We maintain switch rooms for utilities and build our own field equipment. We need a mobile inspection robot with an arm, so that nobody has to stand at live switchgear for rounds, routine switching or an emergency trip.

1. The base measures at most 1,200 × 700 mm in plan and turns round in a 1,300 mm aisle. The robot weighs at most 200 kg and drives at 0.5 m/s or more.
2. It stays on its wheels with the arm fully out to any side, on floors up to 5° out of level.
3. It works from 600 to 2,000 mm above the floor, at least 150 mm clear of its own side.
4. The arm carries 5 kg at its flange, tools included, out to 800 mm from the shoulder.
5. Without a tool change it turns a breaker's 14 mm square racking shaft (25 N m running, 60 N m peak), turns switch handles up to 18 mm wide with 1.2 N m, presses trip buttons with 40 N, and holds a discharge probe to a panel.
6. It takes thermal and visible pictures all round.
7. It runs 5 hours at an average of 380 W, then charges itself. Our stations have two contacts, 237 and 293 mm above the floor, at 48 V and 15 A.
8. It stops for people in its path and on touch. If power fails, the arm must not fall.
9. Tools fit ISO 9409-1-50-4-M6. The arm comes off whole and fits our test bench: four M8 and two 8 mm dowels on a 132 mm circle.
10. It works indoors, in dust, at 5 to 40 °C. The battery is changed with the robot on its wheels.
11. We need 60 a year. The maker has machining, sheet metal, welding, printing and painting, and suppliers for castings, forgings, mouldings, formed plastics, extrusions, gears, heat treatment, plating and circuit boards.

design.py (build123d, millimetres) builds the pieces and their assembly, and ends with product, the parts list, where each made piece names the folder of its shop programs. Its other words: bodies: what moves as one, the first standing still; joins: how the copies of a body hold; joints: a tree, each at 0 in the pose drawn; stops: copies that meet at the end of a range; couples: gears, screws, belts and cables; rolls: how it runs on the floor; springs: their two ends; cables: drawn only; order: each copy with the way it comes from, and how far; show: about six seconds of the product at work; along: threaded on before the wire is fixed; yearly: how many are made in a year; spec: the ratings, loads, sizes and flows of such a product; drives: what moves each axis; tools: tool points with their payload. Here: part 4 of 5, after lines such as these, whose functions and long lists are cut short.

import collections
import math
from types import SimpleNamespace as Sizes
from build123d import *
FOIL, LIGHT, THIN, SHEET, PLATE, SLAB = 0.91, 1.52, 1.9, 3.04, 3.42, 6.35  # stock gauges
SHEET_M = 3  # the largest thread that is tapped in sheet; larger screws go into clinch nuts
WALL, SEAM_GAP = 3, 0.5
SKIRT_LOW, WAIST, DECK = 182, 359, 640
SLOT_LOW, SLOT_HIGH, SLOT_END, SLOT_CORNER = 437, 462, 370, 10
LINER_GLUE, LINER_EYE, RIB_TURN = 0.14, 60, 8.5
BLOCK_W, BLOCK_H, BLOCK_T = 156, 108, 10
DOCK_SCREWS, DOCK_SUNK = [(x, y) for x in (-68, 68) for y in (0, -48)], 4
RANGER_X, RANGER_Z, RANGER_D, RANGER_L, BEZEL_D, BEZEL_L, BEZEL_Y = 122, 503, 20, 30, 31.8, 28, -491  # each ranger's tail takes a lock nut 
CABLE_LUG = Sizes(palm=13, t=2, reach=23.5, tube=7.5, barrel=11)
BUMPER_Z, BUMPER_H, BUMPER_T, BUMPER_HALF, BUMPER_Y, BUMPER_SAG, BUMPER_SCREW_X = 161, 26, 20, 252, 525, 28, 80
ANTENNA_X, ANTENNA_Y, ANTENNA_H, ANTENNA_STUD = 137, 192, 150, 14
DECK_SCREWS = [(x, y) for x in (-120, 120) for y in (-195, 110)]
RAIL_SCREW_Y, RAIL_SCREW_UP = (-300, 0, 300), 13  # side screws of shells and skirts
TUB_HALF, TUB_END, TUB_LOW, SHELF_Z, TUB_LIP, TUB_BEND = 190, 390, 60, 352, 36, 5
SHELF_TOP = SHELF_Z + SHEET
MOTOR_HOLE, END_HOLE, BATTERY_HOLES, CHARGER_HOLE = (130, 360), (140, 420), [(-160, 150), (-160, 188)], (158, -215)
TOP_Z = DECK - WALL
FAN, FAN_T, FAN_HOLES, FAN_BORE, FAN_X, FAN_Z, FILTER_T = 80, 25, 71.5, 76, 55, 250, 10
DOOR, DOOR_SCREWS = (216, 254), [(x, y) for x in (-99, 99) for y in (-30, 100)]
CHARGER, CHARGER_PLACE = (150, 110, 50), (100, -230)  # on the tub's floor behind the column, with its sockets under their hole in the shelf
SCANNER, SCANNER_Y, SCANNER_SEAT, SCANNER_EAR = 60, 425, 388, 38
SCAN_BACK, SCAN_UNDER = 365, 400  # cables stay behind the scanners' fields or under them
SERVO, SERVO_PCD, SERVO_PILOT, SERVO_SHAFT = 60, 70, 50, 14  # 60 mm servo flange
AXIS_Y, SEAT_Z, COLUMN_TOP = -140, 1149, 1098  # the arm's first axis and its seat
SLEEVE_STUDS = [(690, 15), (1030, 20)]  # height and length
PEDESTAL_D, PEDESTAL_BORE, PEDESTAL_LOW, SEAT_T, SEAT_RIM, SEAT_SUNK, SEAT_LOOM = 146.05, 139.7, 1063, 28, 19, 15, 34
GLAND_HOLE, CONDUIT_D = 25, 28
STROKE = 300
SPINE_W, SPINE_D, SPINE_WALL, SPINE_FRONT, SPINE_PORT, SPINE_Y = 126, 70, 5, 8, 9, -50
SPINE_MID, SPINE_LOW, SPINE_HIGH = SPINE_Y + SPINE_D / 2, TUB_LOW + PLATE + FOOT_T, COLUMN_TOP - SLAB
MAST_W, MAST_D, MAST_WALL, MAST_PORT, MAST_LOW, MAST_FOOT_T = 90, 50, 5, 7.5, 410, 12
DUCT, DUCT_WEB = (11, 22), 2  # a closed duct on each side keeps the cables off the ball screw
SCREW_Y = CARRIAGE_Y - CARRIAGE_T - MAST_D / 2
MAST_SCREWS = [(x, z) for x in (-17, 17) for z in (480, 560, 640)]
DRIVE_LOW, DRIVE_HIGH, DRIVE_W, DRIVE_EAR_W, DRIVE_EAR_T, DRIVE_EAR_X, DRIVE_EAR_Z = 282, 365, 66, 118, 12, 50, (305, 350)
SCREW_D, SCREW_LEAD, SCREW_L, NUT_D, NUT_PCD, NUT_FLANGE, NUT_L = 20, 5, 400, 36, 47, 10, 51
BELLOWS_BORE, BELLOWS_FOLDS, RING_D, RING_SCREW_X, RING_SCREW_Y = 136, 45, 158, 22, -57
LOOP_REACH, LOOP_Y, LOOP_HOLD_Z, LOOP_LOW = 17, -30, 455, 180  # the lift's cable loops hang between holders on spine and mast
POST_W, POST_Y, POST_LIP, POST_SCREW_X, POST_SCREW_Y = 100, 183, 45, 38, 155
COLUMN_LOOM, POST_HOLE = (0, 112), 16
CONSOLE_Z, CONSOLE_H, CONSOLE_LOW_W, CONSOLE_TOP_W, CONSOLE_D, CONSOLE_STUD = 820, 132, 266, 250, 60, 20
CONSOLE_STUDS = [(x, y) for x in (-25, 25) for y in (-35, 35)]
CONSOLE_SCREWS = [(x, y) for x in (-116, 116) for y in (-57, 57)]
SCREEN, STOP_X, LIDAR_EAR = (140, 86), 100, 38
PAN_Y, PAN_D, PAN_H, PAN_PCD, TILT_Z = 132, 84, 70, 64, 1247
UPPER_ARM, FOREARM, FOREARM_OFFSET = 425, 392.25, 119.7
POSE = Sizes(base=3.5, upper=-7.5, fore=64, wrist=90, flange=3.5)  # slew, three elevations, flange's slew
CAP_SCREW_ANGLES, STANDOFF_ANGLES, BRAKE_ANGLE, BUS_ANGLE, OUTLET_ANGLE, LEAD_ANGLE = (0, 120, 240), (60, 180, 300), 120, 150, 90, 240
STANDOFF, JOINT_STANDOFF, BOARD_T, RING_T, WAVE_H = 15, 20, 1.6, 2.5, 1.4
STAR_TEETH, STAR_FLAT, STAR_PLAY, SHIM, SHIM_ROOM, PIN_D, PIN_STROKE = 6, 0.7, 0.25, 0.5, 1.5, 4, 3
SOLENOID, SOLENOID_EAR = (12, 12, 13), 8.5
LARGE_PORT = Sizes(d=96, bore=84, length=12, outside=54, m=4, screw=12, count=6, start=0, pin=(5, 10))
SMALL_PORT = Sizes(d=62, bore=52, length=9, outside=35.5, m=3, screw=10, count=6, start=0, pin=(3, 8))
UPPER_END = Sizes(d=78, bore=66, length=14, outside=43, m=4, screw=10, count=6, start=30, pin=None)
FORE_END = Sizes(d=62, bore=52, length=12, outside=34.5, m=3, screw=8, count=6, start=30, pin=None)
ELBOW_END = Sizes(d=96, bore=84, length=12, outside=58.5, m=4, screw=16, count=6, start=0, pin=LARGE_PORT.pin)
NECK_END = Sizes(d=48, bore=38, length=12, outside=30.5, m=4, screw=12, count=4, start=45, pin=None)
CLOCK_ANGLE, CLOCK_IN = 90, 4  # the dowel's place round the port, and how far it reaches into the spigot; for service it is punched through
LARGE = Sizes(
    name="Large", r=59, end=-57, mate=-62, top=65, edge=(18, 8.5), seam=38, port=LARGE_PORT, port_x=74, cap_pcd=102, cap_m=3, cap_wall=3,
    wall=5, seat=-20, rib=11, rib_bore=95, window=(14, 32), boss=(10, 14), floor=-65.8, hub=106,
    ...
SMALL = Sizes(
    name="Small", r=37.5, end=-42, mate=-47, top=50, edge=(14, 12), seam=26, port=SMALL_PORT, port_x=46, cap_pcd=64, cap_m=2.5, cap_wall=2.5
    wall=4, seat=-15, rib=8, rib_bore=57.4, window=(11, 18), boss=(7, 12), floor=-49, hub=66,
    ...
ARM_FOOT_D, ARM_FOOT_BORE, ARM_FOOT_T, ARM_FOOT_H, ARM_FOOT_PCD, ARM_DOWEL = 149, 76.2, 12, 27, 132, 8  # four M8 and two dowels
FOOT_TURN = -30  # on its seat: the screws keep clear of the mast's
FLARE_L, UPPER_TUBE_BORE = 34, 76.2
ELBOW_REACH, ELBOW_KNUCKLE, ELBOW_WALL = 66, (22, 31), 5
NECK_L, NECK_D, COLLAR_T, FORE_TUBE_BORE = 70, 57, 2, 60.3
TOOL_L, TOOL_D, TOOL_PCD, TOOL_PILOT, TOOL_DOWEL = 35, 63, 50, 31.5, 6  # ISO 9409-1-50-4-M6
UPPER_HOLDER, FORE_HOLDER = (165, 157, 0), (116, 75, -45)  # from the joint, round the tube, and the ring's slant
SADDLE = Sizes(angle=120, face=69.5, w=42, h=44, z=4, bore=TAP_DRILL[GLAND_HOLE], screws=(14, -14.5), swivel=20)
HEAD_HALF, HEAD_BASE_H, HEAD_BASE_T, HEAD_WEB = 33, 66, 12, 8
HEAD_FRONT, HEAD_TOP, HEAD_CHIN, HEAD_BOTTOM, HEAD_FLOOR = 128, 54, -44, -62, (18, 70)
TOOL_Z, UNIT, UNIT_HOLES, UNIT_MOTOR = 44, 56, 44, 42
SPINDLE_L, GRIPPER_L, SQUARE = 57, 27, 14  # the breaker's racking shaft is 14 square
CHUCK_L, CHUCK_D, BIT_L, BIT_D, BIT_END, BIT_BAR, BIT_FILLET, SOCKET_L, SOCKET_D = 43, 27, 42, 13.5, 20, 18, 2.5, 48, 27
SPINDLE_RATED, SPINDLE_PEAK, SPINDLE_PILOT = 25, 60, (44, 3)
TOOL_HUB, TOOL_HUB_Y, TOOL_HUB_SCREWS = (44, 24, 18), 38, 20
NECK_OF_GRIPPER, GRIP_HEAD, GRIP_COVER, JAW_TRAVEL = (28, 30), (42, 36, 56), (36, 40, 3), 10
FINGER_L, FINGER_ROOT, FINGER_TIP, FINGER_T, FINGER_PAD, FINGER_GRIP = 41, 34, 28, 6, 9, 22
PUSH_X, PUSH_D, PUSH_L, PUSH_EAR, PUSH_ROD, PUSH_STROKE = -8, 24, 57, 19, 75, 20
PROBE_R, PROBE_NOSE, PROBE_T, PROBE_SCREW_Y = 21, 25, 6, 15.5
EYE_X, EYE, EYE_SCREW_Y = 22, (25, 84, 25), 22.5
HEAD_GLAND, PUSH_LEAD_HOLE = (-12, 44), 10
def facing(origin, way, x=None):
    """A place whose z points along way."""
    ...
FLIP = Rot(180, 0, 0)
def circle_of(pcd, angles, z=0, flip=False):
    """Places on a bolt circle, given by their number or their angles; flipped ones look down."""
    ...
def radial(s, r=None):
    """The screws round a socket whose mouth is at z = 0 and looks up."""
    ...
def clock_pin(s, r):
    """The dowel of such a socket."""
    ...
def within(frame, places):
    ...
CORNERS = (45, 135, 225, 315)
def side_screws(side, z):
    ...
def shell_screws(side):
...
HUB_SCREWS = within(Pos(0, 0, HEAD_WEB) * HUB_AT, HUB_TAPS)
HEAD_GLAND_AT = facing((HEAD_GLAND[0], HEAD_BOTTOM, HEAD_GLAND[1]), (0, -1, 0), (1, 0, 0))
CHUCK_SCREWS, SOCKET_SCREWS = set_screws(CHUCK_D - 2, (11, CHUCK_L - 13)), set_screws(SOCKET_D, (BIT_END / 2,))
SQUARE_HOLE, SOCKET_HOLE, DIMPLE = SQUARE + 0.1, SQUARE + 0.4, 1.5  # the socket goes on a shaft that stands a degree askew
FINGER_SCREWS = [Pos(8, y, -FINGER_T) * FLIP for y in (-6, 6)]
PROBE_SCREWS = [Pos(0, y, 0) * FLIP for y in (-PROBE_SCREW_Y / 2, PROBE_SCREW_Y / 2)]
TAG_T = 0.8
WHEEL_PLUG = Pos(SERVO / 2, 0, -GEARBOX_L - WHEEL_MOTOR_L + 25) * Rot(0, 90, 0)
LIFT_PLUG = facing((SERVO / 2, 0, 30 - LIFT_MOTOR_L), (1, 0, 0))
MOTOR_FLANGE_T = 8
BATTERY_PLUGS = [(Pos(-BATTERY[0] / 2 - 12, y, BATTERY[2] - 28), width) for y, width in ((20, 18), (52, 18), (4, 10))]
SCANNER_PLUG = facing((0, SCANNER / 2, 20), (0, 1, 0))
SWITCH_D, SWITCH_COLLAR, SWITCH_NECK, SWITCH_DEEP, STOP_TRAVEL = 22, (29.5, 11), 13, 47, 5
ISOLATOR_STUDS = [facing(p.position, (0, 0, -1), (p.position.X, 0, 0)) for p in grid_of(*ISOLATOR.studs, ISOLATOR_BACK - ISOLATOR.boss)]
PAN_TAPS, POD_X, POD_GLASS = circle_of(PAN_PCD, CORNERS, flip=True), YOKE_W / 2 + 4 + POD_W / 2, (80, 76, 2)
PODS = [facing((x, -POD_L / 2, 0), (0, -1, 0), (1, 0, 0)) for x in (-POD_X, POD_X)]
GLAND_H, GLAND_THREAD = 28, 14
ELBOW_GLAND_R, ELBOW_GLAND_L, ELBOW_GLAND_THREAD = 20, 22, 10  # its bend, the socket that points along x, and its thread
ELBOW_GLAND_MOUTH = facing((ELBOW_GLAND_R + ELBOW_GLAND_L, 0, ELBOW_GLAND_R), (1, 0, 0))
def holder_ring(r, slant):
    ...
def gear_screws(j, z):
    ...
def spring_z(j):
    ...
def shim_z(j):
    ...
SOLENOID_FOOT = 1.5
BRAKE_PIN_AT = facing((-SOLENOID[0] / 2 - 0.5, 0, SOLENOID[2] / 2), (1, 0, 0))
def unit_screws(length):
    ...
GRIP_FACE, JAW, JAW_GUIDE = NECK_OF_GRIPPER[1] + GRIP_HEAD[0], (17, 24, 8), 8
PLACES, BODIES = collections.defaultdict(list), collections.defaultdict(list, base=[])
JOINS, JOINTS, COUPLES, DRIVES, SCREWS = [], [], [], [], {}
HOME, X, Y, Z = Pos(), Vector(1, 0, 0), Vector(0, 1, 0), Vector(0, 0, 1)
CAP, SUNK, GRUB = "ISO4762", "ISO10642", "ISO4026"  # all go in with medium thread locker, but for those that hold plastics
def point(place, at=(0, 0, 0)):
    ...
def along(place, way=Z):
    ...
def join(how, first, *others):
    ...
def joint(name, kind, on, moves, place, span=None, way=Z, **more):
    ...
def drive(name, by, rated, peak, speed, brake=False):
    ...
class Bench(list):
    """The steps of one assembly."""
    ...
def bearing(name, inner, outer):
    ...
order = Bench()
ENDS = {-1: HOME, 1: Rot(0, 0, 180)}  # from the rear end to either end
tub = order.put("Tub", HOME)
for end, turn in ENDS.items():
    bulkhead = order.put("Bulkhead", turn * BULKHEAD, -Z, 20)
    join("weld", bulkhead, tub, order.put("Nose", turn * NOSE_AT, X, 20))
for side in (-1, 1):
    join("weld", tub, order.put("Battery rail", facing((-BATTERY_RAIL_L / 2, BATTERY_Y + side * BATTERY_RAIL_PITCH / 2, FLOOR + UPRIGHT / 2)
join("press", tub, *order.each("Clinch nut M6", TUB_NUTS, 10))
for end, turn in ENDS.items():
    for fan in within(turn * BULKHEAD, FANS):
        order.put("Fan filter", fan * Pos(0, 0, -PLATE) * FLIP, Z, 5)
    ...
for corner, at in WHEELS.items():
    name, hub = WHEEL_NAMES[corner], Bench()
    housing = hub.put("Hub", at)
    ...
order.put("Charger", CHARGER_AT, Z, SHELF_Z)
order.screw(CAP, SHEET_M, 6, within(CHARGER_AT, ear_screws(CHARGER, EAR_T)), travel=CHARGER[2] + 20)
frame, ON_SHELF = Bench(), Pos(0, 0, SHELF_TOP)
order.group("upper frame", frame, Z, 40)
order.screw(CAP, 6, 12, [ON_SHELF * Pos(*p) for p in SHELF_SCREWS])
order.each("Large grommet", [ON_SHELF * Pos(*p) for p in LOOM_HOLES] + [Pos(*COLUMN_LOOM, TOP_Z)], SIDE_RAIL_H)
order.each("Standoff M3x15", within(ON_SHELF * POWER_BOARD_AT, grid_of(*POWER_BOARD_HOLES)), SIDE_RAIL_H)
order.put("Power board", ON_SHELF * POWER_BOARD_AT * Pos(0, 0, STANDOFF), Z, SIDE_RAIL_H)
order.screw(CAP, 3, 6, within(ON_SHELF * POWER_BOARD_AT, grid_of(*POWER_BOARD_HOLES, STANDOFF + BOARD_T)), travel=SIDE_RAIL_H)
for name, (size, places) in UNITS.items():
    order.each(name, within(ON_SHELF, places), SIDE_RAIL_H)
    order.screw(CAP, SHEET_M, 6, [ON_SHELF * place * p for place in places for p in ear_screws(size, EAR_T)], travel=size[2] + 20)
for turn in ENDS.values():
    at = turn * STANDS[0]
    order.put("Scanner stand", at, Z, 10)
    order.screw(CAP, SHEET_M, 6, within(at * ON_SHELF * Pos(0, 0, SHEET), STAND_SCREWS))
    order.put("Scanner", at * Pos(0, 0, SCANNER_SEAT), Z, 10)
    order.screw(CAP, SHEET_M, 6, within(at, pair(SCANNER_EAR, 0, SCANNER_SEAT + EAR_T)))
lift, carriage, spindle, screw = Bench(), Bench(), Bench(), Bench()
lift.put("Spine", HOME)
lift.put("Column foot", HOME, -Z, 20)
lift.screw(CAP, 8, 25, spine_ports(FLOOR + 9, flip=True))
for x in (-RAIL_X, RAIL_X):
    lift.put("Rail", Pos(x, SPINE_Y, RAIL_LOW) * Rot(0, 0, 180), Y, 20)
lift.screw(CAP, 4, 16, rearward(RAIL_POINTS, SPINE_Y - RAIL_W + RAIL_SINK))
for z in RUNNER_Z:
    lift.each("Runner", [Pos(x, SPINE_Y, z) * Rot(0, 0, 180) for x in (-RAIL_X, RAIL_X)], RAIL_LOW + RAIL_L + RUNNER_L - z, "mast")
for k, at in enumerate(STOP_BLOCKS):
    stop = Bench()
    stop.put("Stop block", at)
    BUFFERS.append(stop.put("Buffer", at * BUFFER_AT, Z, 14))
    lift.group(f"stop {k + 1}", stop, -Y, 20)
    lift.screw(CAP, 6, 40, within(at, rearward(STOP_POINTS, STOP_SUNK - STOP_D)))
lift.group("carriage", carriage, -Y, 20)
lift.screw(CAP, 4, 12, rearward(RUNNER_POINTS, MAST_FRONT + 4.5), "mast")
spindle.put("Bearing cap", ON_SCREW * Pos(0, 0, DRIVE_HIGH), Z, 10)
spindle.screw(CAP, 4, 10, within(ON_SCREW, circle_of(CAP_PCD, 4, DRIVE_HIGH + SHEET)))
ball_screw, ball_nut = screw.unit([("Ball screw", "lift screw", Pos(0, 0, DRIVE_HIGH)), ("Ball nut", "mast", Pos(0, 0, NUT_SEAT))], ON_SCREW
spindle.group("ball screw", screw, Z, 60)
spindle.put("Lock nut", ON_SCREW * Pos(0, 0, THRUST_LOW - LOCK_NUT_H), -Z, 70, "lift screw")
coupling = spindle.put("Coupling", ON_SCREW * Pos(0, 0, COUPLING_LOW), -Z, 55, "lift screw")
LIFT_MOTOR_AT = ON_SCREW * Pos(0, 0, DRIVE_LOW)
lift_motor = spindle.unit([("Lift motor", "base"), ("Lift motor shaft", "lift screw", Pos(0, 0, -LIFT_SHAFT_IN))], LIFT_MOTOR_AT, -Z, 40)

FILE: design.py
join("clamp", coupling, ball_screw, lift_motor[1])
spindle.screw(CAP, 5, 16, within(LIFT_MOTOR_AT, circle_of(SERVO_PCD, CORNERS, -MOTOR_FLANGE_T, flip=True)))
lift.group("screw drive", spindle, -Y, 40)
lift.screw(CAP, 6, 20, rearward(DRIVE_POINTS, SPINE_Y - DRIVE_EAR_T))

lift.put("Mast", HOME, Z, SCREW_L, "mast")
lift.screw(CAP, 6, 16, rearward(MAST_SCREWS, MAST_FRONT - MAST_WALL), "mast", MAST_D + 16)
lift.screw(CAP, 6, 16, mast_ports(NUT_SEAT + 6.5, flip=True), "mast", 24)
order.group("lift", lift, Z, TOP_Z)
order.screw(CAP, 8, 20, FOOT_BOLTS)
joint("lift", "slide", "base", "mast", ON_SCREW * Pos(0, 0, MAST_LOW), [0, STROKE])
joint("lift screw", "hinge", "base", "lift screw", LIFT_MOTOR_AT, way=-Z)
COUPLES.append({"follows": "lift screw", "drive": "lift", "ratio": 360 / SCREW_LEAD, "between": [ball_screw, ball_nut], "unit": True})
drive("lift", lift_motor, 1400, 4200, 100, brake=True)

for body, places in LOOP_HOLDERS.items():
    order.each("Loop holder", places, 10, body)
order.put("Brace", ALONG_Y, Z, 70)
cleat = Bench()
join("press", cleat.put("Post cleat", ALONG_Y), *cleat.each("Clinch nut M5", [p * Pos(0, 0, -2 * SHEET) * FLIP for p in POST_SLOTS], 10))
order.group("cleat", cleat, Z, 10)
order.screw_in_slots(BRACE_SLOTS + CLEAT_SLOTS)
order.put("Deck", HOME, Z, 520)
order.screw(SUNK, SHEET_M, 8, [Pos(x, y, TOP_Z + SHEET) for x, y in DECK_SCREWS])
ring = order.put("Bellows ring", HOME, Z, MAST_HIGH - RING_Z + 10)
order.screw(CAP, 4, 10, pair(RING_SCREW_X, RING_SCREW_Y, RING_Z + SHEET))
join("glue", ring, order.put("Bellows", Pos(0, AXIS_Y), Z, MAST_HIGH - RING_Z + 10))
post = Bench()
join("press", post.put("Post", ALONG_Y), *post.each("Clinch nut M5", rearward(CONSOLE_POINTS, POST_Y - SHEET), 10))
for at in STAYS:
    stay = post.put("Sleeve stay", at, -Z, 10)
    join("weld", stay, "Post-1")
    join("press", stay, *post.each("Clinch nut M4", within(at, STAY_NUTS), 10))
order.group("post", post, Y, 10)
order.each("Small grommet", forward([(x, CONSOLE_Z) for x in (-CONSOLE_LOOM, CONSOLE_LOOM)], POST_Y), 10)
order.screw_in_slots(POST_SLOTS)

top, PAN, TILT = Bench(), Pos(0, PAN_Y, COLUMN_TOP), Pos(0, PAN_Y, TILT_Z)
GLASSES = [("Camera window", "camera pods", TILT * p) for p in PODS]
LENSES = [(name, "camera pods", TILT * p * Pos(0, -8, POD_GLASS[2])) for name, p in zip(("Thermal lens", "Zoom lens"), PODS)]
LENSES.append(("Spot lens", "camera pods", TILT * PODS[0] * Pos(0, 23, POD_GLASS[2])))
top.put("Column top", HOME)
pan_base, yoke, pods, *_ = top.unit([("Camera base", "base", PAN), ("Camera yoke", "camera yoke", TILT), ("Camera pods", "camera pods", TILT), *GLASSES, *LENSES], HOME, Z, 20)
top.screw(SUNK, 5, 16, PAN_SCREWS)
order.group("camera head", top, Z, 40)
order.screw(SUNK, 8, 25, spine_ports(COLUMN_TOP))
order.screw(CAP, 5, 8, [p * FLIP for p in pair(POST_SCREW_X, POST_SCREW_Y, SPINE_HIGH - SHEET)])
joint("camera pan", "hinge", "base", "camera yoke", PAN, [-170, 170])
joint("camera tilt", "hinge", "camera yoke", "camera pods", TILT, [-90, 90], X)
drive("camera pan", [pan_base, yoke], 3, 6, 60, brake=True)
drive("camera tilt", [yoke, pods], 3, 6, 60, brake=True)

seat = Bench()
seat.put("Arm seat", SEAT, body="mast")
seat.put("Pedestal", PEDESTAL_TOP, -Z, 20, "mast")
seat.screw(SUNK, 3, PEDESTAL_END.screw, within(PEDESTAL_TOP, radial(PEDESTAL_END)), "mast")
order.group("seat", seat, Z, 160)
order.screw(CAP, 6, 25, mast_ports(SEAT_Z - SEAT_SUNK), "mast")

# ---------------------------------------------------------------- battery, covers and console
order.put("Battery", BATTERY_AT, -X, 2 * TUB_HALF + 100)
order.screw(CAP, 8, 16, BATTERY_BOLTS)
order.put("Battery door", DOOR_AT, Z, 8)
order.by_way_of(Y * -40, X * -120)
order.screw(CAP, 6, 12, [DOOR_AT * Pos(x, y, THIN) for x, y in DOOR_SCREWS])
for side, name in ((-1, "Left"), (1, "Right")):
    for (_, length), stud in zip(SLEEVE_STUDS * 2, sleeve_studs(side, 0)):
        order.each(f"Standoff M4x{length}", [stud], 12)
    order.put(f"{name} sleeve", HOME, X * side, 100)
    order.screw(SUNK, 4, 10, sleeve_studs(side, 1))
order.each("Antenna", antennas(TOP_Z + SHEET), 20)
order.each("Antenna nut", [p * FLIP for p in antennas(TOP_Z - SHEET)], 15)


def panel_switch(bench, name, top, place, kind, span, way):
    """A 22 mm switch in a thin panel."""
    body, knob = bench.unit([(f"{name} body", "base"), (f"{name} {top}", f"{name.lower()} {len(PLACES[name + ' body']) + 1}")], place, Z, 20)
    bench.put(f"{name} nut", place * Pos(0, 0, -THIN - 6), -Z, 20)
    join("snap", body, bench.put(f"{name} contacts", place, -Z, 10))
    moving = f"{name.lower()} {len(PLACES[name + ' body'])}"
    joint(moving, kind, "base", moving, place, span, way, holds_by=[body, knob])


order.each("Standoff M5x20", forward(CONSOLE_POINTS, POST_Y), 30)
order.put("Console", CONSOLE, Z, 10)
order.screw(CAP, 5, 10, [CONSOLE * Pos(x, y, WALL + 1) for x, y in CONSOLE_STUDS])
panel, PANEL = Bench(), CONSOLE * Pos(0, 0, CONSOLE_D)
panel.put("Console plate", PANEL)
panel.put("Screen", PANEL, -Z, 10)
panel.screw(CAP, 3, 6, within(PANEL, SCREEN_SCREWS))
for at in within(PANEL, STOPS):
    panel_switch(panel, "Stop button", "head", at, "slide", [0, STOP_TRAVEL], -Z)
order.group("operator panel", panel, Y, 60)
order.put("Lidar", CONSOLE * LIDAR_AT, Z, 10)
order.each("Tapping screw", [PANEL * Pos(x, y, THIN) for x, y in CONSOLE_SCREWS] + within(CONSOLE * LIDAR_AT * Pos(0, 0, THIN), LIDAR_SCREWS), 15)

for end, turn in ENDS.items():
    name, cover, skirt, inlay = "Rear" if end < 0 else "Front", Bench(), Bench(), Bench()
    skirt_lugs, band_lugs = (within(turn, lugs) for lugs in cover_lugs())
    low = cover.put("Slot liner", turn * Pos(0, 0, SLOT_LOW - WALL))
    back = cover.put("Slot back", turn * facing((0, -SLOT_END, SLOT_LOW), -Y, X), Y, 10)
    high = cover.put("Slot liner", turn * Pos(0, 0, SLOT_HIGH), Z, 10)
    band, end_panel = cover.put("Band", turn, -Y, 20), cover.put(f"{name} panel", HOME, Y * end, 20)
    join("glue", low, back, band)
    join("glue", high, back, end_panel)
    for rib in within(turn, on_band(RIB_TURN)):
        join("glue", cover.put("Slot rib", rib * facing((0, 0, 0), Y, -X), X, 20), low, band)
    join("glue", band, *[cover.put("Cover lug", lug, -X, 10) for lug in band_lugs])
    for ranger in RANGERS * (end < 0):
        bezel = cover.put("Bezel", ranger, Z, 50)
        join("glue", bezel, end_panel)
        cover.put("Ranger", ranger * Pos(0, 0, -2), Z, 40)
        cover.put("Ranger nut", ranger * Pos(0, 0, -BEZEL_L) * FLIP, Z, 10)
    order.group(name.lower() + " cover", cover, Z, 45)  # down over the scanner
    order.by_way_of(Y * end * 200)
    order.screw(SUNK, SHEET_M, 8, panel_screws(end))
    order.each("Tapping screw", [lug * LUG_HOLE * Pos(0, 0, SHEET) for lug in band_lugs], 15)
    join("glue", skirt.put("End skirt", turn), *[skirt.put("Cover lug", lug, -X, 10) for lug in skirt_lugs])
    order.group(name.lower() + " skirt", skirt, Y * end, 140)
    order.each("Tapping screw", [lug * LUG_HOLE * Pos(0, 0, SHEET) for lug in skirt_lugs], 15)
    at = turn * DOCK
    if end < 0:
        inlay.put("Dock block", at)
        inlay.each("Dock strip", within(at, STRIPS), 12)
        inlay.screw(CAP, 4, 8, within(at, STRIP_BOLTS))
        inlay.each("Ring terminal", within(at, TERMINALS), 10)
        inlay.screw(CAP, 4, 6, within(at * Pos(0, 0, -TAG_T), TERMINALS))
    else:
        inlay.put("Grille", at)
        for ranger in within(at, GRILLE_RANGERS):
            inlay.put("Ranger", ranger * Pos(0, 0, 6), Z, 30)
            inlay.each("Ranger nut", [ranger, ranger * Pos(0, 0, -THIN) * FLIP], 30)
        studs = [("Isolator stud", "base", p) for p in ISOLATOR_STUDS]
        body, knob, *_ = inlay.unit([("Isolator body", "base"), ("Isolator knob", "isolator 1"), ("Isolator contacts", "base"), *studs], at * ISOLATOR_AT, -Z, 30)
        inlay.screw(CAP, 4, 8, within(at * ISOLATOR_AT, ISOLATOR_SCREWS))
        joint("isolator 1", "hinge", "base", "isolator 1", at * ISOLATOR_AT, [0, 90], holds_by=[body, knob])
        inlay.each("Cable lug", within(at * ISOLATOR_AT, ISOLATOR_STUDS), 20)
        inlay.each("Isolator nut", [at * ISOLATOR_AT * p * Pos(0, 0, CABLE_LUG.t) for p in ISOLATOR_STUDS], 20)
    order.group("dock" if end < 0 else "grille", inlay, along(at), 70)
    order.screw(CAP, SHEET_M, 12 if end < 0 else 8, within(at, dock_screws(BLOCK_T - DOCK_SUNK if end < 0 else THIN)))
for side, name in ((-1, "Left"), (1, "Right")):
    order.put("Side skirt", ENDS[-side], X, 30)
    order.put(f"{name} shell", HOME, X * side, 160)
    order.screw(SUNK, SHEET_M, 8, side_screws(side, WAIST - RAIL_SCREW_UP) + side_screws(side, WAIST + RAIL_SCREW_UP) + shell_screws(side))


# ---------------------------------------------------------------- arm
def arm_joint(name, j, at, out, body, output, span):
    """One joint, built on the bench: its housing stands at "at" on one link, its output at "out" on the other."""
    bench, size, rotor, clutch = Bench(), j.name, name + " rotor", name + " clutch"
    put = lambda piece, place, way, link: bench.put(f"{size} {piece}", place, way, 2 * j.top, link)
    carrier = put("carrier", at, Z, body)
    tail = bench.unit(bearing(f"{size} bearing", rotor, body), at * Pos(0, 0, bearing_z(j)), Z, 20)
    put("retainer", at * Pos(0, 0, j.carrier_top), Z, body)
    bench.screw(CAP, 2.5, 6, within(at, retainer_screws(j, retainer_top(j))), body)
    join("glue", carrier, *bench.each("Lead grommet", within(at, circle_of(2 * j.lead_r, [LEAD_ANGLE], retainer_top(j))), 10, body))
    stator, _, magnets = bench.unit([(f"{size} stator", body), (f"{size} windings", body), (f"{size} rotor", rotor)], at, -Z, 40)
    shaft = put("rotor shaft", at, -Z, rotor)
    bush = put("tube bush", at, Z, rotor)
    put("brake spring", at * Pos(0, 0, spring_z(j)), Z, rotor)
    put("brake shim", at * Pos(0, 0, shim_z(j)), Z, rotor)
    washer = put("friction washer", at * Pos(0, 0, star_z(j) - LIGHT), Z, rotor)
    star = put("brake star", at * Pos(0, 0, star_z(j)), Z, clutch)
    put("friction washer", at * Pos(0, 0, clip_z(j) - LIGHT), Z, rotor)
    put("brake circlip", at * Pos(0, 0, clip_z(j)) * Rot(0, 0, -90), Z, rotor)
    motor_ring = put("motor encoder ring", at, Z, rotor)
    solenoid = bench.unit([("Brake solenoid", body), ("Brake pin", name + " brake pin", BRAKE_PIN_AT)], at * solenoid_of(j), Z, 20)
    bench.screw(CAP, 2.5, 8 if j is LARGE else 6, within(at * solenoid_of(j) * Pos(0, 0, SOLENOID_FOOT), SOLENOID_SCREWS), body)
    bench.each(f"Standoff M2.5x{JOINT_STANDOFF}", within(at, circle_of(j.board[2], STANDOFF_ANGLES, retainer_top(j))), 10, body)
    put("grease disc", at * Pos(0, 0, j.seat - j.carrier_t), -Z, body)
    put("shaft seal", at, -Z, rotor)
    housing = bench.put("Base housing" if name == "base" else f"{size} housing", at, Z, 2 * j.top, body)
    _, _, spline, cam = bench.unit([(f"{size} gear ring", body), (f"{size} flexspline", body), (f"{size} circular spline", output, at.inverse() * out), (f"{size} wave generator", rotor)], at, -Z, 50)
    bench.screw(CAP, j.m, j.gear_screw, within(at, gear_screws(j, j.ring_low)), body)
    front = bench.unit(bearing(f"{size} bearing", rotor, output), at * Pos(0, 0, j.gear_face - j.bearing[2]), -Z, 15)
    put("wave washer", out * Pos(0, 0, wave_z(j)), -Z, output)
    put("seal", out, -Z, output)
    flange = put("output", out, -Z, output)
    bench.screw(CAP, j.m, j.out_screw, within(out, output_screws(j, j.floor)), output)
    tube = put("cable tube", out, -Z, output)
    output_ring = put("output encoder ring", out, Z, output)
    head = put("read head", at * Rot(0, 0, LEAD_ANGLE), Z, body)
    board = put("joint board", at * Rot(0, 0, LEAD_ANGLE) * Pos(0, 0, board_z(j)), Z, body)
    bench.screw(CAP, 2.5, 6, within(at, circle_of(j.board[2], STANDOFF_ANGLES, board_z(j) + BOARD_T)), body)
    join("press", shaft, tail[0], front[0], cam, bush)
    join("press", carrier, tail[1])
    join("glue", carrier, stator)
    join("glue", shaft, magnets, motor_ring)
    join("glue", tube, flange, output_ring)
    join("solder", board, head)
    on, moves = (output, body) if name in ("base", "shoulder") else (body, output)
    joint(name + " axis", "hinge", on, moves, at, span)
    joint(rotor, "hinge", body, rotor, at)
    joint(clutch, "hinge", rotor, clutch, at, holds_by=[washer, star])
    joint(name + " brake", "slide", body, name + " brake pin", at * solenoid_of(j), [0, PIN_STROKE], -X)
    COUPLES.append({"follows": rotor, "drive": name + " axis", "ratio": GEAR_RATIO if moves == output else -GEAR_RATIO, "between": [cam, spline], "unit": True})
    drive(name + " axis", [stator, magnets], j.rated, j.peak, 180, brake=True)
    drive(name + " brake", solenoid, 2, 4, 100)  # without current its spring sets the pin 2 mm between the star's teeth; pin and clutch are the axis's "brake"
    ARM[name] = Sizes(j=j, at=at, out=out, body=body, output=output, housing=housing)
    return bench


def fasten(socket, frame, s, body):
    """Dowel and screws of a socket."""
    if s.pin:
        join("press", socket, order.put(f"Port dowel {s.pin[0]}", frame * clock_pin(s, s.d / 2 - CLOCK_IN), Z, 20, body))
    order.screw(SUNK, s.m, s.screw, within(frame, radial(s)), body)


def mouth(out, j):
    """The socket that takes this output."""
    return out * Pos(0, 0, j.mate)


def on_port(at, j):
    """The output of a joint of the same size that stands in this joint's port."""
    return at * port_of(j) * Pos(0, 0, -j.mate)


# The ranges are the arm's own. With the tools' leads and their conduit on, the controller keeps base, shoulder and wrists within 180 degrees of this pose.
# It also keeps all links out of the camera's pan circle: until the lift is 150 up, the base stays out of +30 to +150, where the shoulder's cap would enter it.
# It stores each axis's zero, found on the dowels, and its count of turns, which the brakes keep true while the power is off
ARM, GEAR_RATIO, FULL_TURN, ELBOW_SWING = {}, 101, [-360, 360], 160
BEND_OF_ELBOW = POSE.fore - POSE.upper
ARM_FOOT = SEAT * ON_SEAT
OUT_1 = ARM_FOOT * Pos(0, 0, ARM_FOOT_H - LARGE.mate)
J1 = OUT_1 * Rot(0, 0, POSE.base - FOOT_TURN)
OUT_2 = on_port(J1, LARGE)
J2 = OUT_2 * Rot(0, 0, 180 - POSE.upper)
J3 = J2 * Pos(UPPER_ARM, 0, 0) * Rot(0, 0, 180)
OUT_3 = J3 * Rot(0, 0, 180 - BEND_OF_ELBOW)
J4 = OUT_3 * Pos(FOREARM, 0, -FOREARM_OFFSET) * Rot(0, 180, 0)
OUT_4 = J4 * Rot(0, 0, POSE.wrist - POSE.fore - 90)
J5 = mouth(OUT_4, SMALL) * port_of(SMALL).inverse()
OUT_5 = J5 * Rot(0, 0, POSE.flange)
J6 = mouth(OUT_5, SMALL) * port_of(SMALL).inverse()
OUT_6 = J6 * Rot(0, 0, -90)
UPPER_TUBE = J2 * port_of(LARGE) * Pos(0, 0, FLARE_L)
NECK = mouth(OUT_3, LARGE) * NECK_OF_ELBOW
FORE_TUBE = NECK * Pos(0, 0, NECK_L)
HEAD = mouth(OUT_6, SMALL) * TOOL_FACE
OUTLET = J1 * SADDLE_AT * saddle_bore(SADDLE.face) * Rot(0, 0, SADDLE.swivel)
UPPER_HOLDER_AT = UPPER_TUBE * Pos(0, 0, UPPER_HOLDER[0] - LARGE.port_x - FLARE_L) * Rot(0, 0, UPPER_HOLDER[1])
FORE_HOLDER_AT = NECK * Pos(0, 0, FORE_HOLDER[0] - ELBOW_REACH) * Rot(0, 0, -FORE_HOLDER[1])

for dowel in within(ARM_FOOT, circle_of(ARM_FOOT_PCD, FOOT_DOWELS, -8)):
    join("press", "Arm seat-1", order.put("Foot dowel", dowel, Z, 20, "mast"))
foot = order.put("Arm foot", ARM_FOOT, Z, 20, "mast")
order.screw(CAP, 8, 25, within(ARM_FOOT, circle_of(ARM_FOOT_PCD, CORNERS, ARM_FOOT_T)), "mast")
order.group("base joint", arm_joint("base", LARGE, J1, OUT_1, "shoulder", "mast", FULL_TURN), Z, 30)
fasten(foot, mouth(OUT_1, LARGE), LARGE_PORT, "mast")
order.put("Conduit saddle", J1 * SADDLE_AT, X, 10, "shoulder")
order.screw(SUNK, 4, 20, within(J1 * SADDLE_AT, saddle_screws(SADDLE.face)), "shoulder")
order.put("Conduit elbow", OUTLET, Z, 15, "shoulder")
order.group("shoulder joint", arm_joint("shoulder", LARGE, J2, OUT_2, "upper arm", "shoulder", FULL_TURN), along(J2), 30)
fasten(ARM["base"].housing, mouth(OUT_2, LARGE), LARGE_PORT, "shoulder")
flare = order.put("Flare", J2 * port_of(LARGE), Z, 30, "upper arm")
fasten(ARM["shoulder"].housing, J2 * port_of(LARGE), LARGE_PORT, "upper arm")
upper_tube = order.put("Upper arm tube", UPPER_TUBE, Z, 30, "upper arm")
fasten(upper_tube, UPPER_TUBE * FLIP, UPPER_END, "upper arm")
join("clamp", order.put("Upper conduit holder", UPPER_HOLDER_AT, Z, UPPER_TUBE_L, "upper arm"), upper_tube)
join("glue", upper_tube, flare, order.put("Flare", J3 * port_of(LARGE), -Z, 30, "upper arm"))
fasten(upper_tube, UPPER_TUBE * Pos(0, 0, UPPER_TUBE_L), UPPER_END, "upper arm")
order.group("elbow joint", arm_joint("elbow", LARGE, J3, OUT_3, "upper arm", "forearm", [BEND_OF_ELBOW - ELBOW_SWING, BEND_OF_ELBOW + ELBOW_SWING]), along(J3, -X), 30)
fasten(ARM["elbow"].housing, J3 * port_of(LARGE), LARGE_PORT, "upper arm")
knuckle = order.put("Elbow", mouth(OUT_3, LARGE), -Z, 30, "forearm")
fasten(knuckle, mouth(OUT_3, LARGE), ELBOW_END, "forearm")
neck = order.put("Neck", NECK, Z, 30, "forearm")
fasten(knuckle, NECK, NECK_END, "forearm")
join("clamp", order.put("Fore conduit holder", FORE_HOLDER_AT, Z, 60, "forearm"), neck)
fore_tube = order.put("Forearm tube", FORE_TUBE, Z, 30, "forearm")
fasten(fore_tube, FORE_TUBE * FLIP, FORE_END, "forearm")
join("glue", neck, knuckle, fore_tube)
join("glue", fore_tube, order.put("Collar", FORE_TUBE * Pos(0, 0, FORE_TUBE_L), Z, 30, "forearm"))
fasten(fore_tube, FORE_TUBE * Pos(0, 0, FORE_TUBE_L), FORE_END, "forearm")
for k, (at, out, body, output) in enumerate(((J4, OUT_4, "forearm", "first wrist"), (J5, OUT_5, "first wrist", "second wrist"), (J6, OUT_6, "second wrist", "head")), 1):
    order.group(f"wrist {k} joint", arm_joint(f"wrist {k}", SMALL, at, out, body, output, FULL_TURN), along(at, -X), 20)
    fasten(ARM[f"wrist {k}"].housing, at * port_of(SMALL), SMALL_PORT, body)
flange = order.put("Tool flange", mouth(OUT_6, SMALL), -Z, 20, "head")
fasten(flange, mouth(OUT_6, SMALL), SMALL_PORT, "head")
for a in ARM.values():
    order.put(f"{a.j.name} cap", a.at, Z, 40, a.body)
    order.screw(CAP, a.j.cap_m, 4 * a.j.cap_m - 2 if a.j is LARGE else 8, within(a.at * Pos(0, 0, cap_grip(a.j)), cap_screws(a.j)), a.body)

# ---------------------------------------------------------------- tool head
join("press", flange, order.put("Flange dowel", HEAD * circle_of(TOOL_PCD, [45], -7)[0], Z, 20, "head"))
order.put("Head base", HEAD, Z, 20, "head")
order.screw(CAP, 6, 20, within(HEAD, circle_of(TOOL_PCD, 4, HEAD_BASE_T)), "head")
front, floor, tip = Bench(), Bench(), Bench()
PUSHER, EYE_AT = HEAD * Pos(PUSH_X, 0, HEAD_FRONT), HEAD * Pos(EYE_X, 0, HEAD_FRONT)
front.put("Head front", HEAD, body="head")
join("glue", "Head front-1", front.put("Sleeve grommet", PUSHER * Pos(0, 0, -HEAD_WEB) * FLIP, Z, 12, "head"))
front.unit([("Stereo camera", "head"), ("Stereo camera glass", "head")], EYE_AT, Z, 10)
front.screw(CAP, 3, 12, within(HEAD, EYE_SCREWS), "head")
front.put("Tool hub", HEAD * HUB_AT, Z, 10, "head")
front.screw(CAP, 3, 12, within(HEAD, HUB_SCREWS), "head", bright=True)
drive("push rod", front.unit([("Push rod case", "head"), ("Push rod", "push rod")], PUSHER, Z, 10), 50, 100, 40)
front.screw(CAP, 3, 10, within(PUSHER * Pos(0, 0, 4), PUSH_SCREWS), "head")
joint("push rod", "slide", "head", "push rod", PUSHER, [0, PUSH_STROKE])
floor.put("Head floor", HEAD, body="head")
floor.put("Conduit gland", HEAD * HEAD_GLAND_AT, Z, 20, "head")
floor.put("Gland nut", HEAD * HEAD_GLAND_AT * Pos(0, 0, -HEAD_WEB) * FLIP, Z, 20, "head")
for side in (-1, 1):
    order.put("Cheek", HEAD * cheek_of(side), Z * -side, 10, "head")
    if side < 0:
        order.group("head front", front, along(HEAD, X), 20)
        order.group("head floor", floor, along(HEAD, X), 20)
    order.screw(CAP, 4, 12, within(HEAD, across(BASE_POINTS + FRONT_POINTS + FLOOR_POINTS, side * (HEAD_HALF + SLAB))), "head", bright=True)
PROBE = PUSHER * Pos(0, 0, PUSH_ROD)
tip.put("Probe plate", PROBE, body="push rod")
tip.put("Probe", PROBE * Pos(0, 0, PROBE_T), Z, 10, "push rod")
tip.screw(CAP, 2.5, 10, within(PROBE, PROBE_SCREWS), "push rod")
order.group("probe", tip, along(PROBE), 10)
order.screw(CAP, 3, 10, [PROBE * Pos(0, 0, PROBE_T - 3.2)], "push rod")

SPINDLE, GRIPPER = (HEAD * across([(TOOL_Z, 0)], side * (HEAD_HALF + SLAB))[0] for side in (-1, 1))
CHUCK = SPINDLE * Pos(0, 0, SPINDLE_L + 2)
SOCKET = CHUCK * Pos(0, 0, CHUCK_L + BIT_L)
drive("spindle", order.unit([("Spindle drive", "head"), ("Spindle shaft", "spindle", Pos(0, 0, SPINDLE_L))], SPINDLE, Z, 40), SPINDLE_RATED, SPINDLE_PEAK, 120, brake=True)
order.screw(CAP, 4, 60, within(SPINDLE, unit_screws(SPINDLE_L - SPINDLE_PILOT[1] - 4)), "head")
order.put("Chuck", CHUCK, Z, 30, "spindle")
order.put("Bit", CHUCK * Pos(0, 0, CHUCK_L), Z, 30, "spindle")
order.put("Socket", SOCKET, Z, 30, "spindle")
order.screw(GRUB, 5, 6, [frame * p * Pos(0, 0, SQUARE / 2 - DIMPLE + 6 - p.position.Y) for frame, places in ((CHUCK, CHUCK_SCREWS), (SOCKET, SOCKET_SCREWS)) for p in places], "spindle")
joint("spindle", "hinge", "head", "spindle", SPINDLE)

TURNER = GRIPPER * Pos(0, 0, GRIPPER_L)
JAWS = {f"jaw {k}": Rot(0, 0, 180 * k) * facing((JAW_TRAVEL + FINGER_PAD, 0, GRIP_FACE + 0.5), -X, Z) for k in (1, 2)}
gripper, grip_head, *jaws = order.unit([("Gripper drive", "head", Pos(0, 0, -GRIPPER_L)), ("Gripper head", "knob turner"), *[("Jaw", name, at) for name, at in JAWS.items()]], TURNER, Z, 40)

order.screw(CAP, 4, 30, within(GRIPPER, unit_screws(GRIPPER_L - 4)), "head")
joint("knob turner", "hinge", "head", "knob turner", GRIPPER)
drive("knob turner", [gripper, grip_head], 1.5, 3, 360)
for (name, at), jaw in zip(JAWS.items(), jaws):
    order.put("Finger", TURNER * at, -Z, 15, name)
    order.screw(CAP, 3, 12, within(TURNER * at, FINGER_SCREWS), name)
    joint(name, "slide", "knob turner", name, TURNER * at, [0, JAW_TRAVEL])
    drive(name, [grip_head, jaw], 50, 100, 40)


CABLES, RED, BLUE, GREY_LEAD = [], "red rubber", "blue rubber", "grey rubber"


def cable(d, *corners, finish="black rubber", bend=3.5):
    """Straight runs between corners, with bends of so many diameters; a name among them is the body that holds those after it."""
    body, stations = "base", []
    for corner in corners:
        if isinstance(corner, str):
            body = corner
        else:
            stations.append((body, Vector(corner)))
    ways = [(b - a).normalized() for (_, a), (_, b) in zip(stations, stations[1:])]
    through = [(*stations[0], ways[0])]
    for (body, at), before, after in zip(stations[1:], ways, ways[1:]):
        reach = bend * d * math.tan(math.radians(before.get_angle(after)) / 2)
        through += [(body, at - before * reach, before), (body, at + after * reach, after)][: 2 if reach > 0.2 else 1]
    through.append((*stations[-1], ways[-1]))
    apart = [now for last, now in zip([None] + through, through) if not last or (now[1] - last[1]).length > 0.2]
    CABLES.append({"d": d, "finish": finish, "through": [[body, point(Pos(at)), along(HOME, way)] for body, at, way in apart]})


def on(place, *points):
    return [Vector(point(place, p)) for p in points]


def socket_of(unit, x=0, y=0, k=0):
    """A socket on top of a unit on the shelf."""
    size, places = UNITS[unit]
    return places[k].position + (x, y, SHELF_TOP + size[2] + 6)


def terminal(plug, aside=0):
    """A plug of the power board, or the top of one of its studs."""
    x, y = getattr(POWER_PLUGS, plug)
    stud = 10 if plug in ("minus", "live", "switched", "feed") else 0
    return POWER_BOARD_AT.position + (x + aside, y, SHELF_TOP + STANDOFF + BOARD_T + stud)


def over(high, start, *between):
    """Up from a socket, and along at that height."""
    return [start, *[(x, y, high) for x, y, *_ in (start, *between)]]


def hop(d, high, start, *rest, **more):
    cable(d, *over(high, start, *rest), rest[-1], **more)


def to_end(high, side, end, level, dx=0, dy=0):
    """Down behind a scanner's field, under its beam to the shelf's end hole, and on down to that level."""
    x, y = side * (END_HOLE[0] + dx), end * (END_HOLE[1] + dy)
    return [(x, end * SCAN_BACK, high), (x, end * SCAN_BACK, SCAN_UNDER), (x, y, SCAN_UNDER), (x, y, level)]


def to_isolator(high, stud, dx):
    """Through the front end hole on that stud's side, to its lug."""
    lug, before = on(ENDS[1] * DOCK * ISOLATOR_AT * ISOLATOR_STUDS[stud], *[(CABLE_LUG.reach + x, 0, CABLE_LUG.tube / 2) for x in (0, 40)])
    return [*to_end(high, math.copysign(1, lug.X), 1, lug.Z, dx), before, lug]


def to_strip(high, side, strip):
    """Through a rear end hole, to that strip's terminal."""
    tag = Vector(point(DOCK * TERMINALS[strip], (8, 0, 12)))
    return [*to_end(high, side, -1, tag.Z, -5), (tag.X, -END_HOLE[1], tag.Z), tag]


# Supply: battery, fuse, isolator, contactor, power board; the battery's data lead; and the dock's strips, whose plus lead passes the isolator's second pole on its way to the charger
PLUS, MINUS, DATA = ((BATTERY_AT * place).position for place, _ in BATTERY_PLUGS)
hop(7, 470, PLUS, socket_of("Main fuse", 0, 18), finish=RED)
hop(7, 540, MINUS, (100, 60), terminal("minus"))
hop(4, 455, DATA, socket_of("Computer", -95, 5), finish=BLUE)
for stud, dx, end, high in ((0, 5, socket_of("Main fuse", 0, -18), 500), (1, -5, terminal("live"), 520)):
    cable(7, *over(high, end, (120, 185)), *to_isolator(high, stud, dx), finish=RED)
hop(7, 460, socket_of("Contactor", 0, -12), terminal("switched"), finish=RED)
hop(7, 475, socket_of("Contactor", 0, 12), terminal("feed"), finish=RED)
IN_MINUS, IN_PLUS, OUT_MINUS, OUT_PLUS = [(CHARGER_HOLE[0] + x, CHARGER_HOLE[1] + y, FLOOR + CHARGER[2] + 6) for x, y in ((6, -6), (6, 6), (-6, 6), (-6, -6))]
cable(4, *over(500, IN_MINUS, (138, -235)), *to_strip(500, 1, 0))
cable(4, *to_strip(520, -1, 1)[::-1], (-128, -230, 520), (-128, 190, 520), *to_isolator(520, 2, -7), finish=RED)
cable(4, *over(545, IN_PLUS, (122, -158), (100, 60), (-100, 290)), *to_isolator(545, 3, 7), finish=RED)
hop(4, 440, OUT_MINUS, terminal("dock", 3.6))
hop(4, 440, OUT_PLUS, terminal("dock", -3.6), finish=RED)

# Drives: one bus of supply, data and safe torque off, and a lead with brake and encoder cores to each motor
DRIVE_OF = dict(zip((*WHEELS, "spindle", "lift"), (0, 1, 3, 4, 2, 5)))
CHAIN = [DRIVE_OF[k] for k in ((1, -1), "lift", (1, 1), (-1, 1), "spindle", (-1, -1))]
hop(8, 490, terminal("drives"), socket_of("Servo drive", 0, 20, CHAIN[0]))
for a, b, y_a, y_b in zip(CHAIN, CHAIN[1:], (45, 45, 25, -45, -45), (-45, -45, 25, 45, 45)):
    hop(8, 485, socket_of("Servo drive", 0, y_a, a), socket_of("Servo drive", 0, y_b, b))
hop(8, 510, terminal("arm"), (150, -200), socket_of("Arm controller", 100, 20))
for (side, end), at in WHEELS.items():
    start = Vector(point(at * Pos(0, 0, -PLATE) * WHEEL_PLUG, (0, 0, 10)))
    hole = (side * MOTOR_HOLE[0], end * MOTOR_HOLE[1])
    cable(7, *over(190, start, hole), *over(480, socket_of("Servo drive", 0, end * 45, DRIVE_OF[side, end]), hole)[::-1], finish="orange rubber")
start = Vector(point(LIFT_MOTOR_AT * LIFT_PLUG, (0, 0, 10)))
cable(7, start, (86, *tuple(start)[1:]), *over(520, socket_of("Servo drive", 0, 0, DRIVE_OF["lift"]), (86, SCREW_Y))[::-1], finish="orange rubber")

# Control: 24 V, 12 V, network and the stop circuit
hop(5, 500, terminal("converter"), (90, -175), (-120, -175), socket_of("Converter 24 V", 0, -40))
hop(5, 430, socket_of("Converter 24 V", 0, 40), socket_of("Converter 12 V", 0, -40))
hop(5, 460, socket_of("Converter 24 V", 20, 20), (-120, 60), socket_of("Computer", -90, -30))
hop(5, 470, socket_of("Converter 12 V", 0, 40), socket_of("Computer", -90, 0))
hop(5, 480, socket_of("Converter 24 V", -20, 20), (-120, 100), (-120, 200), socket_of("Safety controller", -25, -15))
hop(4, 470, socket_of("Safety controller", 35, 0), socket_of("Radio switch", -35, 0))
hop(5, 540, socket_of("Computer", 95, -50), (250, 85), (250, -180), socket_of("Servo drive", 0, 32, CHAIN[0]), finish=BLUE)
hop(5, 455, socket_of("Computer", 70, 55), socket_of("Radio switch", 0, -15), finish=BLUE)
hop(5, 465, socket_of("Computer", -70, 55), socket_of("Safety controller", 0, -15), finish=BLUE)
hop(5, 530, socket_of("Computer", -95, -55), (-110, -180), socket_of("Arm controller", -100, 50), finish=BLUE)
hop(4, 560, socket_of("Safety controller", -25, 0), (-115, 180), (-115, -180), socket_of("Arm controller", -100, 20), finish=GREY_LEAD)
hop(4, 510, socket_of("Safety controller", 25, 15), socket_of("Servo drive", 0, 10, DRIVE_OF[-1, 1]), finish=GREY_LEAD)
hop(4, 550, socket_of("Safety controller", 25, -15), (110, 80), terminal("safety"), finish=GREY_LEAD)
hop(3, 450, terminal("coil"), socket_of("Contactor", 12, -12), finish=GREY_LEAD)
hop(3, 490, socket_of("Contactor", 12, 12), (112, 200), socket_of("Safety controller", 35, -15), finish=GREY_LEAD)  # mirror contact
hop(5, 515, socket_of("Converter 24 V", -20, -20), socket_of("Arm controller", -100, -10))
hop(5, 475, socket_of("Converter 24 V", -20, 0), socket_of("Servo drive", 0, -25, DRIVE_OF["spindle"]))
for side in (-1, 1):
    cable(3, *over(580, socket_of("Radio switch", 20 * side, 15), (side * ANTENNA_X, ANTENNA_Y + 20)), (side * ANTENNA_X, ANTENNA_Y, 600), (side * ANTENNA_X, ANTENNA_Y, TOP_Z + SHEET - ANTENNA_STUD))
for end, turn in ENDS.items():
    lane = lambda x: [(x, 200), (x, -200)] * (end < 0)  # past the column, to the rear
    start = Vector(point(turn * STANDS[0] * Pos(0, 0, SCANNER_SEAT) * SCANNER_PLUG, (0, 0, 10)))
    cable(5, *over(500 - 30 * end, socket_of("Safety controller", 10 * end, 15), *lane(-100), (0, end * 362)), (0, end * 362, start.Z), start, finish=GREY_LEAD)
    cable(4, *over(500 - 10 * end, socket_of("Safety controller", -25, 5 + 10 * end), *lane(-135)), *to_end(500 - 10 * end, -1, end, BUMPER_Z, dy=-5), (-END_HOLE[0], end * (NOSE_Y - 7), BUMPER_Z), finish=GREY_LEAD)
    for side in (-1, 1):
        x = side * 130
        cable(3, *over(500 + 5 * side, socket_of("Converter 24 V", 10 * side, 10 * end), (-120, 40 if end > 0 else -190), (x, 160 if end > 0 else -200), (x - 8 * side, end * 365)),
              (x - 8 * side, end * 365, FAN_Z), (side * (FAN_X + FAN / 2), end * 365, FAN_Z))
for side, ranger, grille in zip((-1, 1), RANGERS, within(ENDS[1] * DOCK, GRILLE_RANGERS[::-1])):
    cable(4, *over(RANGER_Z, socket_of("Computer", side * 95, 20), (side * RANGER_X, 40), (side * RANGER_X, -400)), *on(ranger, (0, 0, -RANGER_L - 2)), finish=GREY_LEAD)
    back = Vector(point(grille, (0, 0, 6 - RANGER_L)))
    cable(4, *over(475, socket_of("Computer", side * 95, 45), (side * 124, 250)), *to_end(475, side, 1, back.Z, dy=9), (back.X, END_HOLE[1] + 9, back.Z), back, finish=GREY_LEAD)

# Up the column: camera head, screen, lidar and stop buttons
cable(7, socket_of("Computer", 0, COLUMN_LOOM[1] - 135), (*COLUMN_LOOM, COLUMN_TOP))
for x, y, source, inside in ((22, 104, socket_of("Computer", 40, -31), [(22, 0, CONSOLE_D - 14)]), (28, 120, socket_of("Computer", 40, -15), [(28, 0, 25), (0, 30, 30), (0, CONSOLE_H / 2, 30)]),
                             (-22, 104, socket_of("Safety controller", 0, 0), [(-22, 0, 25), (STOP_X - 10, 12, 25)]), (-28, 120, socket_of("Safety controller", 10, 0), [(-28, 0, 25), (10 - STOP_X, 12, 25)])):
    loom = math.copysign(7, x)
    cable(4, *over(580, source, (loom, y)), (loom, y, 720), (x, y, 760), (x, y, CONSOLE_Z), *[(a, POST_Y + CONSOLE_STUD + c, CONSOLE_Z + b) for a, b, c in inside], finish=GREY_LEAD)


# Arm: a loop for the lift's stroke, then from board to board through the hollow shafts
def lift_loop(side, source, aside=0):
    """Down through the spine's holder, up through the mast's, along the mast's duct and out into its middle."""
    fixed, free = (side * (SPINE_W / 2 + LOOP_REACH), LOOP_Y - aside), (side * (MAST_W / 2 + LOOP_REACH), SCREW_Y + aside)
    wall, web = MAST_W / 2 - MAST_WALL / 2, DUCT_X - (DUCT[0] + DUCT_WEB) / 2
    slants = [(side * x, free[1], z + through - x) for z, through, ends in ((DUCT_IN, wall, (abs(free[0]), DUCT_X)), (DUCT_OUT, web, (DUCT_X, 4))) for x in ends]
    return [*over(510 + 2 * aside, *source, fixed), (*fixed, LOOP_LOW + aside), (*free, LOOP_LOW + aside), "mast", *slants]


def polar(r, angle, z):
    return r * math.cos(math.radians(angle)), r * math.sin(math.radians(angle)), z


def under_cap(j):
    return j.top - j.cap_wall - j.wire


def through_shaft(a, angle=BUS_ANGLE, aside=0):
    """From the output's mouth, up the hollow shaft and over to the top of the board."""
    j, at = a.j, a.at * Rot(0, 0, angle)
    return [a.output, *on(at, (0, aside, j.floor - 3), (0, aside, j.seat)), a.body, *on(at, (0, aside, under_cap(j)), (j.bus_r, 0, under_cap(j)), (j.bus_r, 0, board_z(j) + BOARD_T))]


def to_port(a):
    """From the top of the board, down the slit round it, under the cap screw's boss and through the window into the port."""
    j, (r, angle) = a.j, a.j.slit
    low = retainer_top(j) + j.wire / 2 + 1
    return [a.body, *on(a.at, polar(*j.port_plug, board_z(j) + BOARD_T), polar(*j.port_plug, under_cap(j)), polar(r, angle, under_cap(j)), polar(r, angle, low), (r, 0, low), (j.port_x, 0, j.window[0]))]


base, shoulder, elbow, *wrists = ARM.values()
BUS_ASIDE = 4  # in the first joint's shaft, beside the tools' leads
cable(LARGE.wire, *lift_loop(1, [socket_of("Arm controller", 60, 55), (110, -170), (110, -80)]), (4, SCREW_Y, 1075), (0, SCREW_Y - 10, 1110), (0, SCREW_Y - 10, SEAT_Z - 4), *through_shaft(base, aside=BUS_ASIDE), bend=3)
cable(LARGE.wire, *to_port(base)[:-1], *on(J1, (LARGE.port_x - 10, 0, 0)), *through_shaft(shoulder)[:1], *through_shaft(shoulder)[2:], bend=3)
cable(LARGE.wire, *to_port(shoulder), *to_port(elbow)[:0:-1], bend=3)
cable(SMALL.wire, elbow.body, *through_shaft(elbow, OUTLET_ANGLE)[:3:-1], elbow.output, *on(OUT_3, (0, 0, LARGE.seat), (0, 0, -90), (30, 0, -FOREARM_OFFSET), (FOREARM - 150, 0, -FOREARM_OFFSET)), *to_port(wrists[0])[:0:-1], bend=3)
for a, b in zip(wrists, wrists[1:]):
    cable(SMALL.wire, a.body, *through_shaft(a)[:3:-1], a.output, *on(a.at, (0, 0, SMALL.seat)), *on(b.at, (SMALL.port_x - 4, 0, 1.5)), *to_port(b)[-2:0:-1], bend=3)
for a in ARM.values():
    j, under = a.j, board_z(a.j)
    cable(3, a.body, *on(a.at * Rot(0, 0, LEAD_ANGLE), (j.lead_r, 0, j.stack[1] + j.winding), (j.lead_r, 0, under)), finish="orange rubber")
    cable(2, a.body, *on(a.at * solenoid_of(j), (0, 0, SOLENOID[2]), (0, 0, under - retainer_top(j))), finish=RED)

# Tools: up the mast, through the first joint, and along the arm in the corrugated conduit
for d, aside, in_shaft, in_slit, source in ((6, -2.5, (0.5, -3.8), -8.2, [socket_of("Servo drive", 0, 0, DRIVE_OF["spindle"])]),  # the spindle's lead
                                            (5, 3.5, (3.2, 1.8), 7.7, [socket_of("Computer", -60, -55), (-95, 30)])):  # 24 V, 12 V and network
    slit, high, low = LARGE.slit[0] - 0.5, under_cap(LARGE), SADDLE.z - 3  # one comes down on each side of the cap screw's boss
    cable(d, *lift_loop(-1, source, aside), (-4, SCREW_Y + aside, 1075), (-4, SCREW_Y + aside - 6, 1110), (-4, SCREW_Y + aside - 6, SEAT_Z - 8),
          *on(J1 * SADDLE_AT, (*in_shaft, LARGE.floor - 3), (*in_shaft, LARGE.seat)), "shoulder",
          *on(J1 * SADDLE_AT, (*in_shaft, high), (slit, in_slit, high), (slit, in_slit, low), (SADDLE.face, 0.4 * in_slit, low)), bend=3)
TOOL_CABLES = CABLES[-2:]
UPPER_RING, FORE_RING = UPPER_HOLDER_AT * holder_ring(UPPER_END.outside, UPPER_HOLDER[2]), FORE_HOLDER_AT * holder_ring(FORE_END.outside, FORE_HOLDER[2])
# The hose is 1,825 long and slides in both rings. With bends of three diameters it needs up to 490 over the shoulder, 470 round the elbow
# and 840 round the wrists (730 for the half turn from gripper to spindle); here it lies with 400, 645 and 780
CONDUIT = [
    ("shoulder", point(OUTLET * ELBOW_GLAND_MOUTH), along(OUTLET, X)),
    ("shoulder", [47, -78, 1355], [0.88, -0.48, 0.08]),
    ("upper arm", [140, -208, 1301], [0.3, -0.92, -0.25]),
    ("upper arm", point(UPPER_RING), along(UPPER_RING)),
    ("upper arm", [193, -384, 1248], [0.53, -0.71, -0.47]),
    ("upper arm", [218, -450, 1166], [-0.26, -0.46, -0.85]),
    ("upper arm", [155, -510, 1105], [-0.85, -0.35, -0.35]),
    ("forearm", [55, -535, 1112], [-0.85, -0.15, 0.5]),
    ("forearm", [-6, -555, 1195], [-0.25, -0.3, 0.9]),
    ("forearm", point(FORE_RING), along(FORE_RING)),
    ("forearm", [-2, -690, 1293], [-0.1, -1, 0.1]),
    ("forearm", [-25, -790, 1303], [-0.25, -0.95, 0.1]),
    ("forearm", [-33, -920, 1318], [0.25, -0.95, 0.1]),
    ("forearm", [25, -1000, 1323], [0.85, -0.5, 0.05]),
    ("forearm", [121, -1000, 1347], [0.75, 0.45, 0.45]),
    ("forearm", [161, -952, 1390], [0.3, 0.75, 0.6]),
    ("head", [162, -877, 1459], [-0.45, 0.65, 0.65]),
    ("head", point(HEAD * HEAD_GLAND_AT, (0, 0, GLAND_H)), along(HEAD, Y)),
]
CABLES.append({"d": CONDUIT_D, "finish": "black plastic", "through": [list(station) for station in CONDUIT]})
(x, z), inside = HEAD_GLAND, HEAD_BOTTOM + GLAND_THREAD
HUB_Z, MOTOR_X = HEAD_FRONT - HEAD_WEB - TOOL_HUB[2], HEAD_HALF + SLAB - 28  # the tool hub's sockets, and the gripper motor's end
ENDS_IN_HEAD = [[((x, -UNIT_MOTOR / 2, z), Y)], [((x, -29, z + 19), Z), ((x, -11, z + 37), Y), ((x, TOOL_HUB_Y - 18, z + 37), Y), ((x, TOOL_HUB_Y, z + 55), Z), ((x, TOOL_HUB_Y, HUB_Z), Z)]]
for lead, last in zip(TOOL_CABLES, ENDS_IN_HEAD):  # to the spindle's motor, and to the tool hub
    lead["through"] += [["shoulder", point(OUTLET, (ELBOW_GLAND_R, 0, ELBOW_GLAND_R)), along(OUTLET, X)], *map(list, CONDUIT)]
    lead["through"] += [["head", point(HEAD, at), along(HEAD, way)] for at, way in (((x, inside, z), Y), *last)]
cable(4, "head", *on(HEAD, (-4, 32, HUB_Z), (-4, 32, TOOL_Z), (-4, 0, TOOL_Z), (MOTOR_X, 0, TOOL_Z)))
cable(3, "head", *on(HEAD, (-20, 30, HUB_Z), (-20, 30, 90), (PUSH_X, 0, 90), (PUSH_X, 0, HEAD_FRONT)))
cable(4, "head", *on(HEAD, (4, 42, HUB_Z), (4, 42, 86), (EYE_X, 70, 86), (EYE_X, 70, HEAD_FRONT + 13), (EYE_X, EYE[1] / 2, HEAD_FRONT + 13)))
cable(3, "head", *on(HEAD, (4, 30, HUB_Z), (4, 30, 90), (PUSH_X, -30, 90), (PUSH_X, -50, 112), (PUSH_X, -50, 150)), "push rod", *on(PROBE, (0, -32, PROBE_T + 5), (0, -13, PROBE_T + 5)))
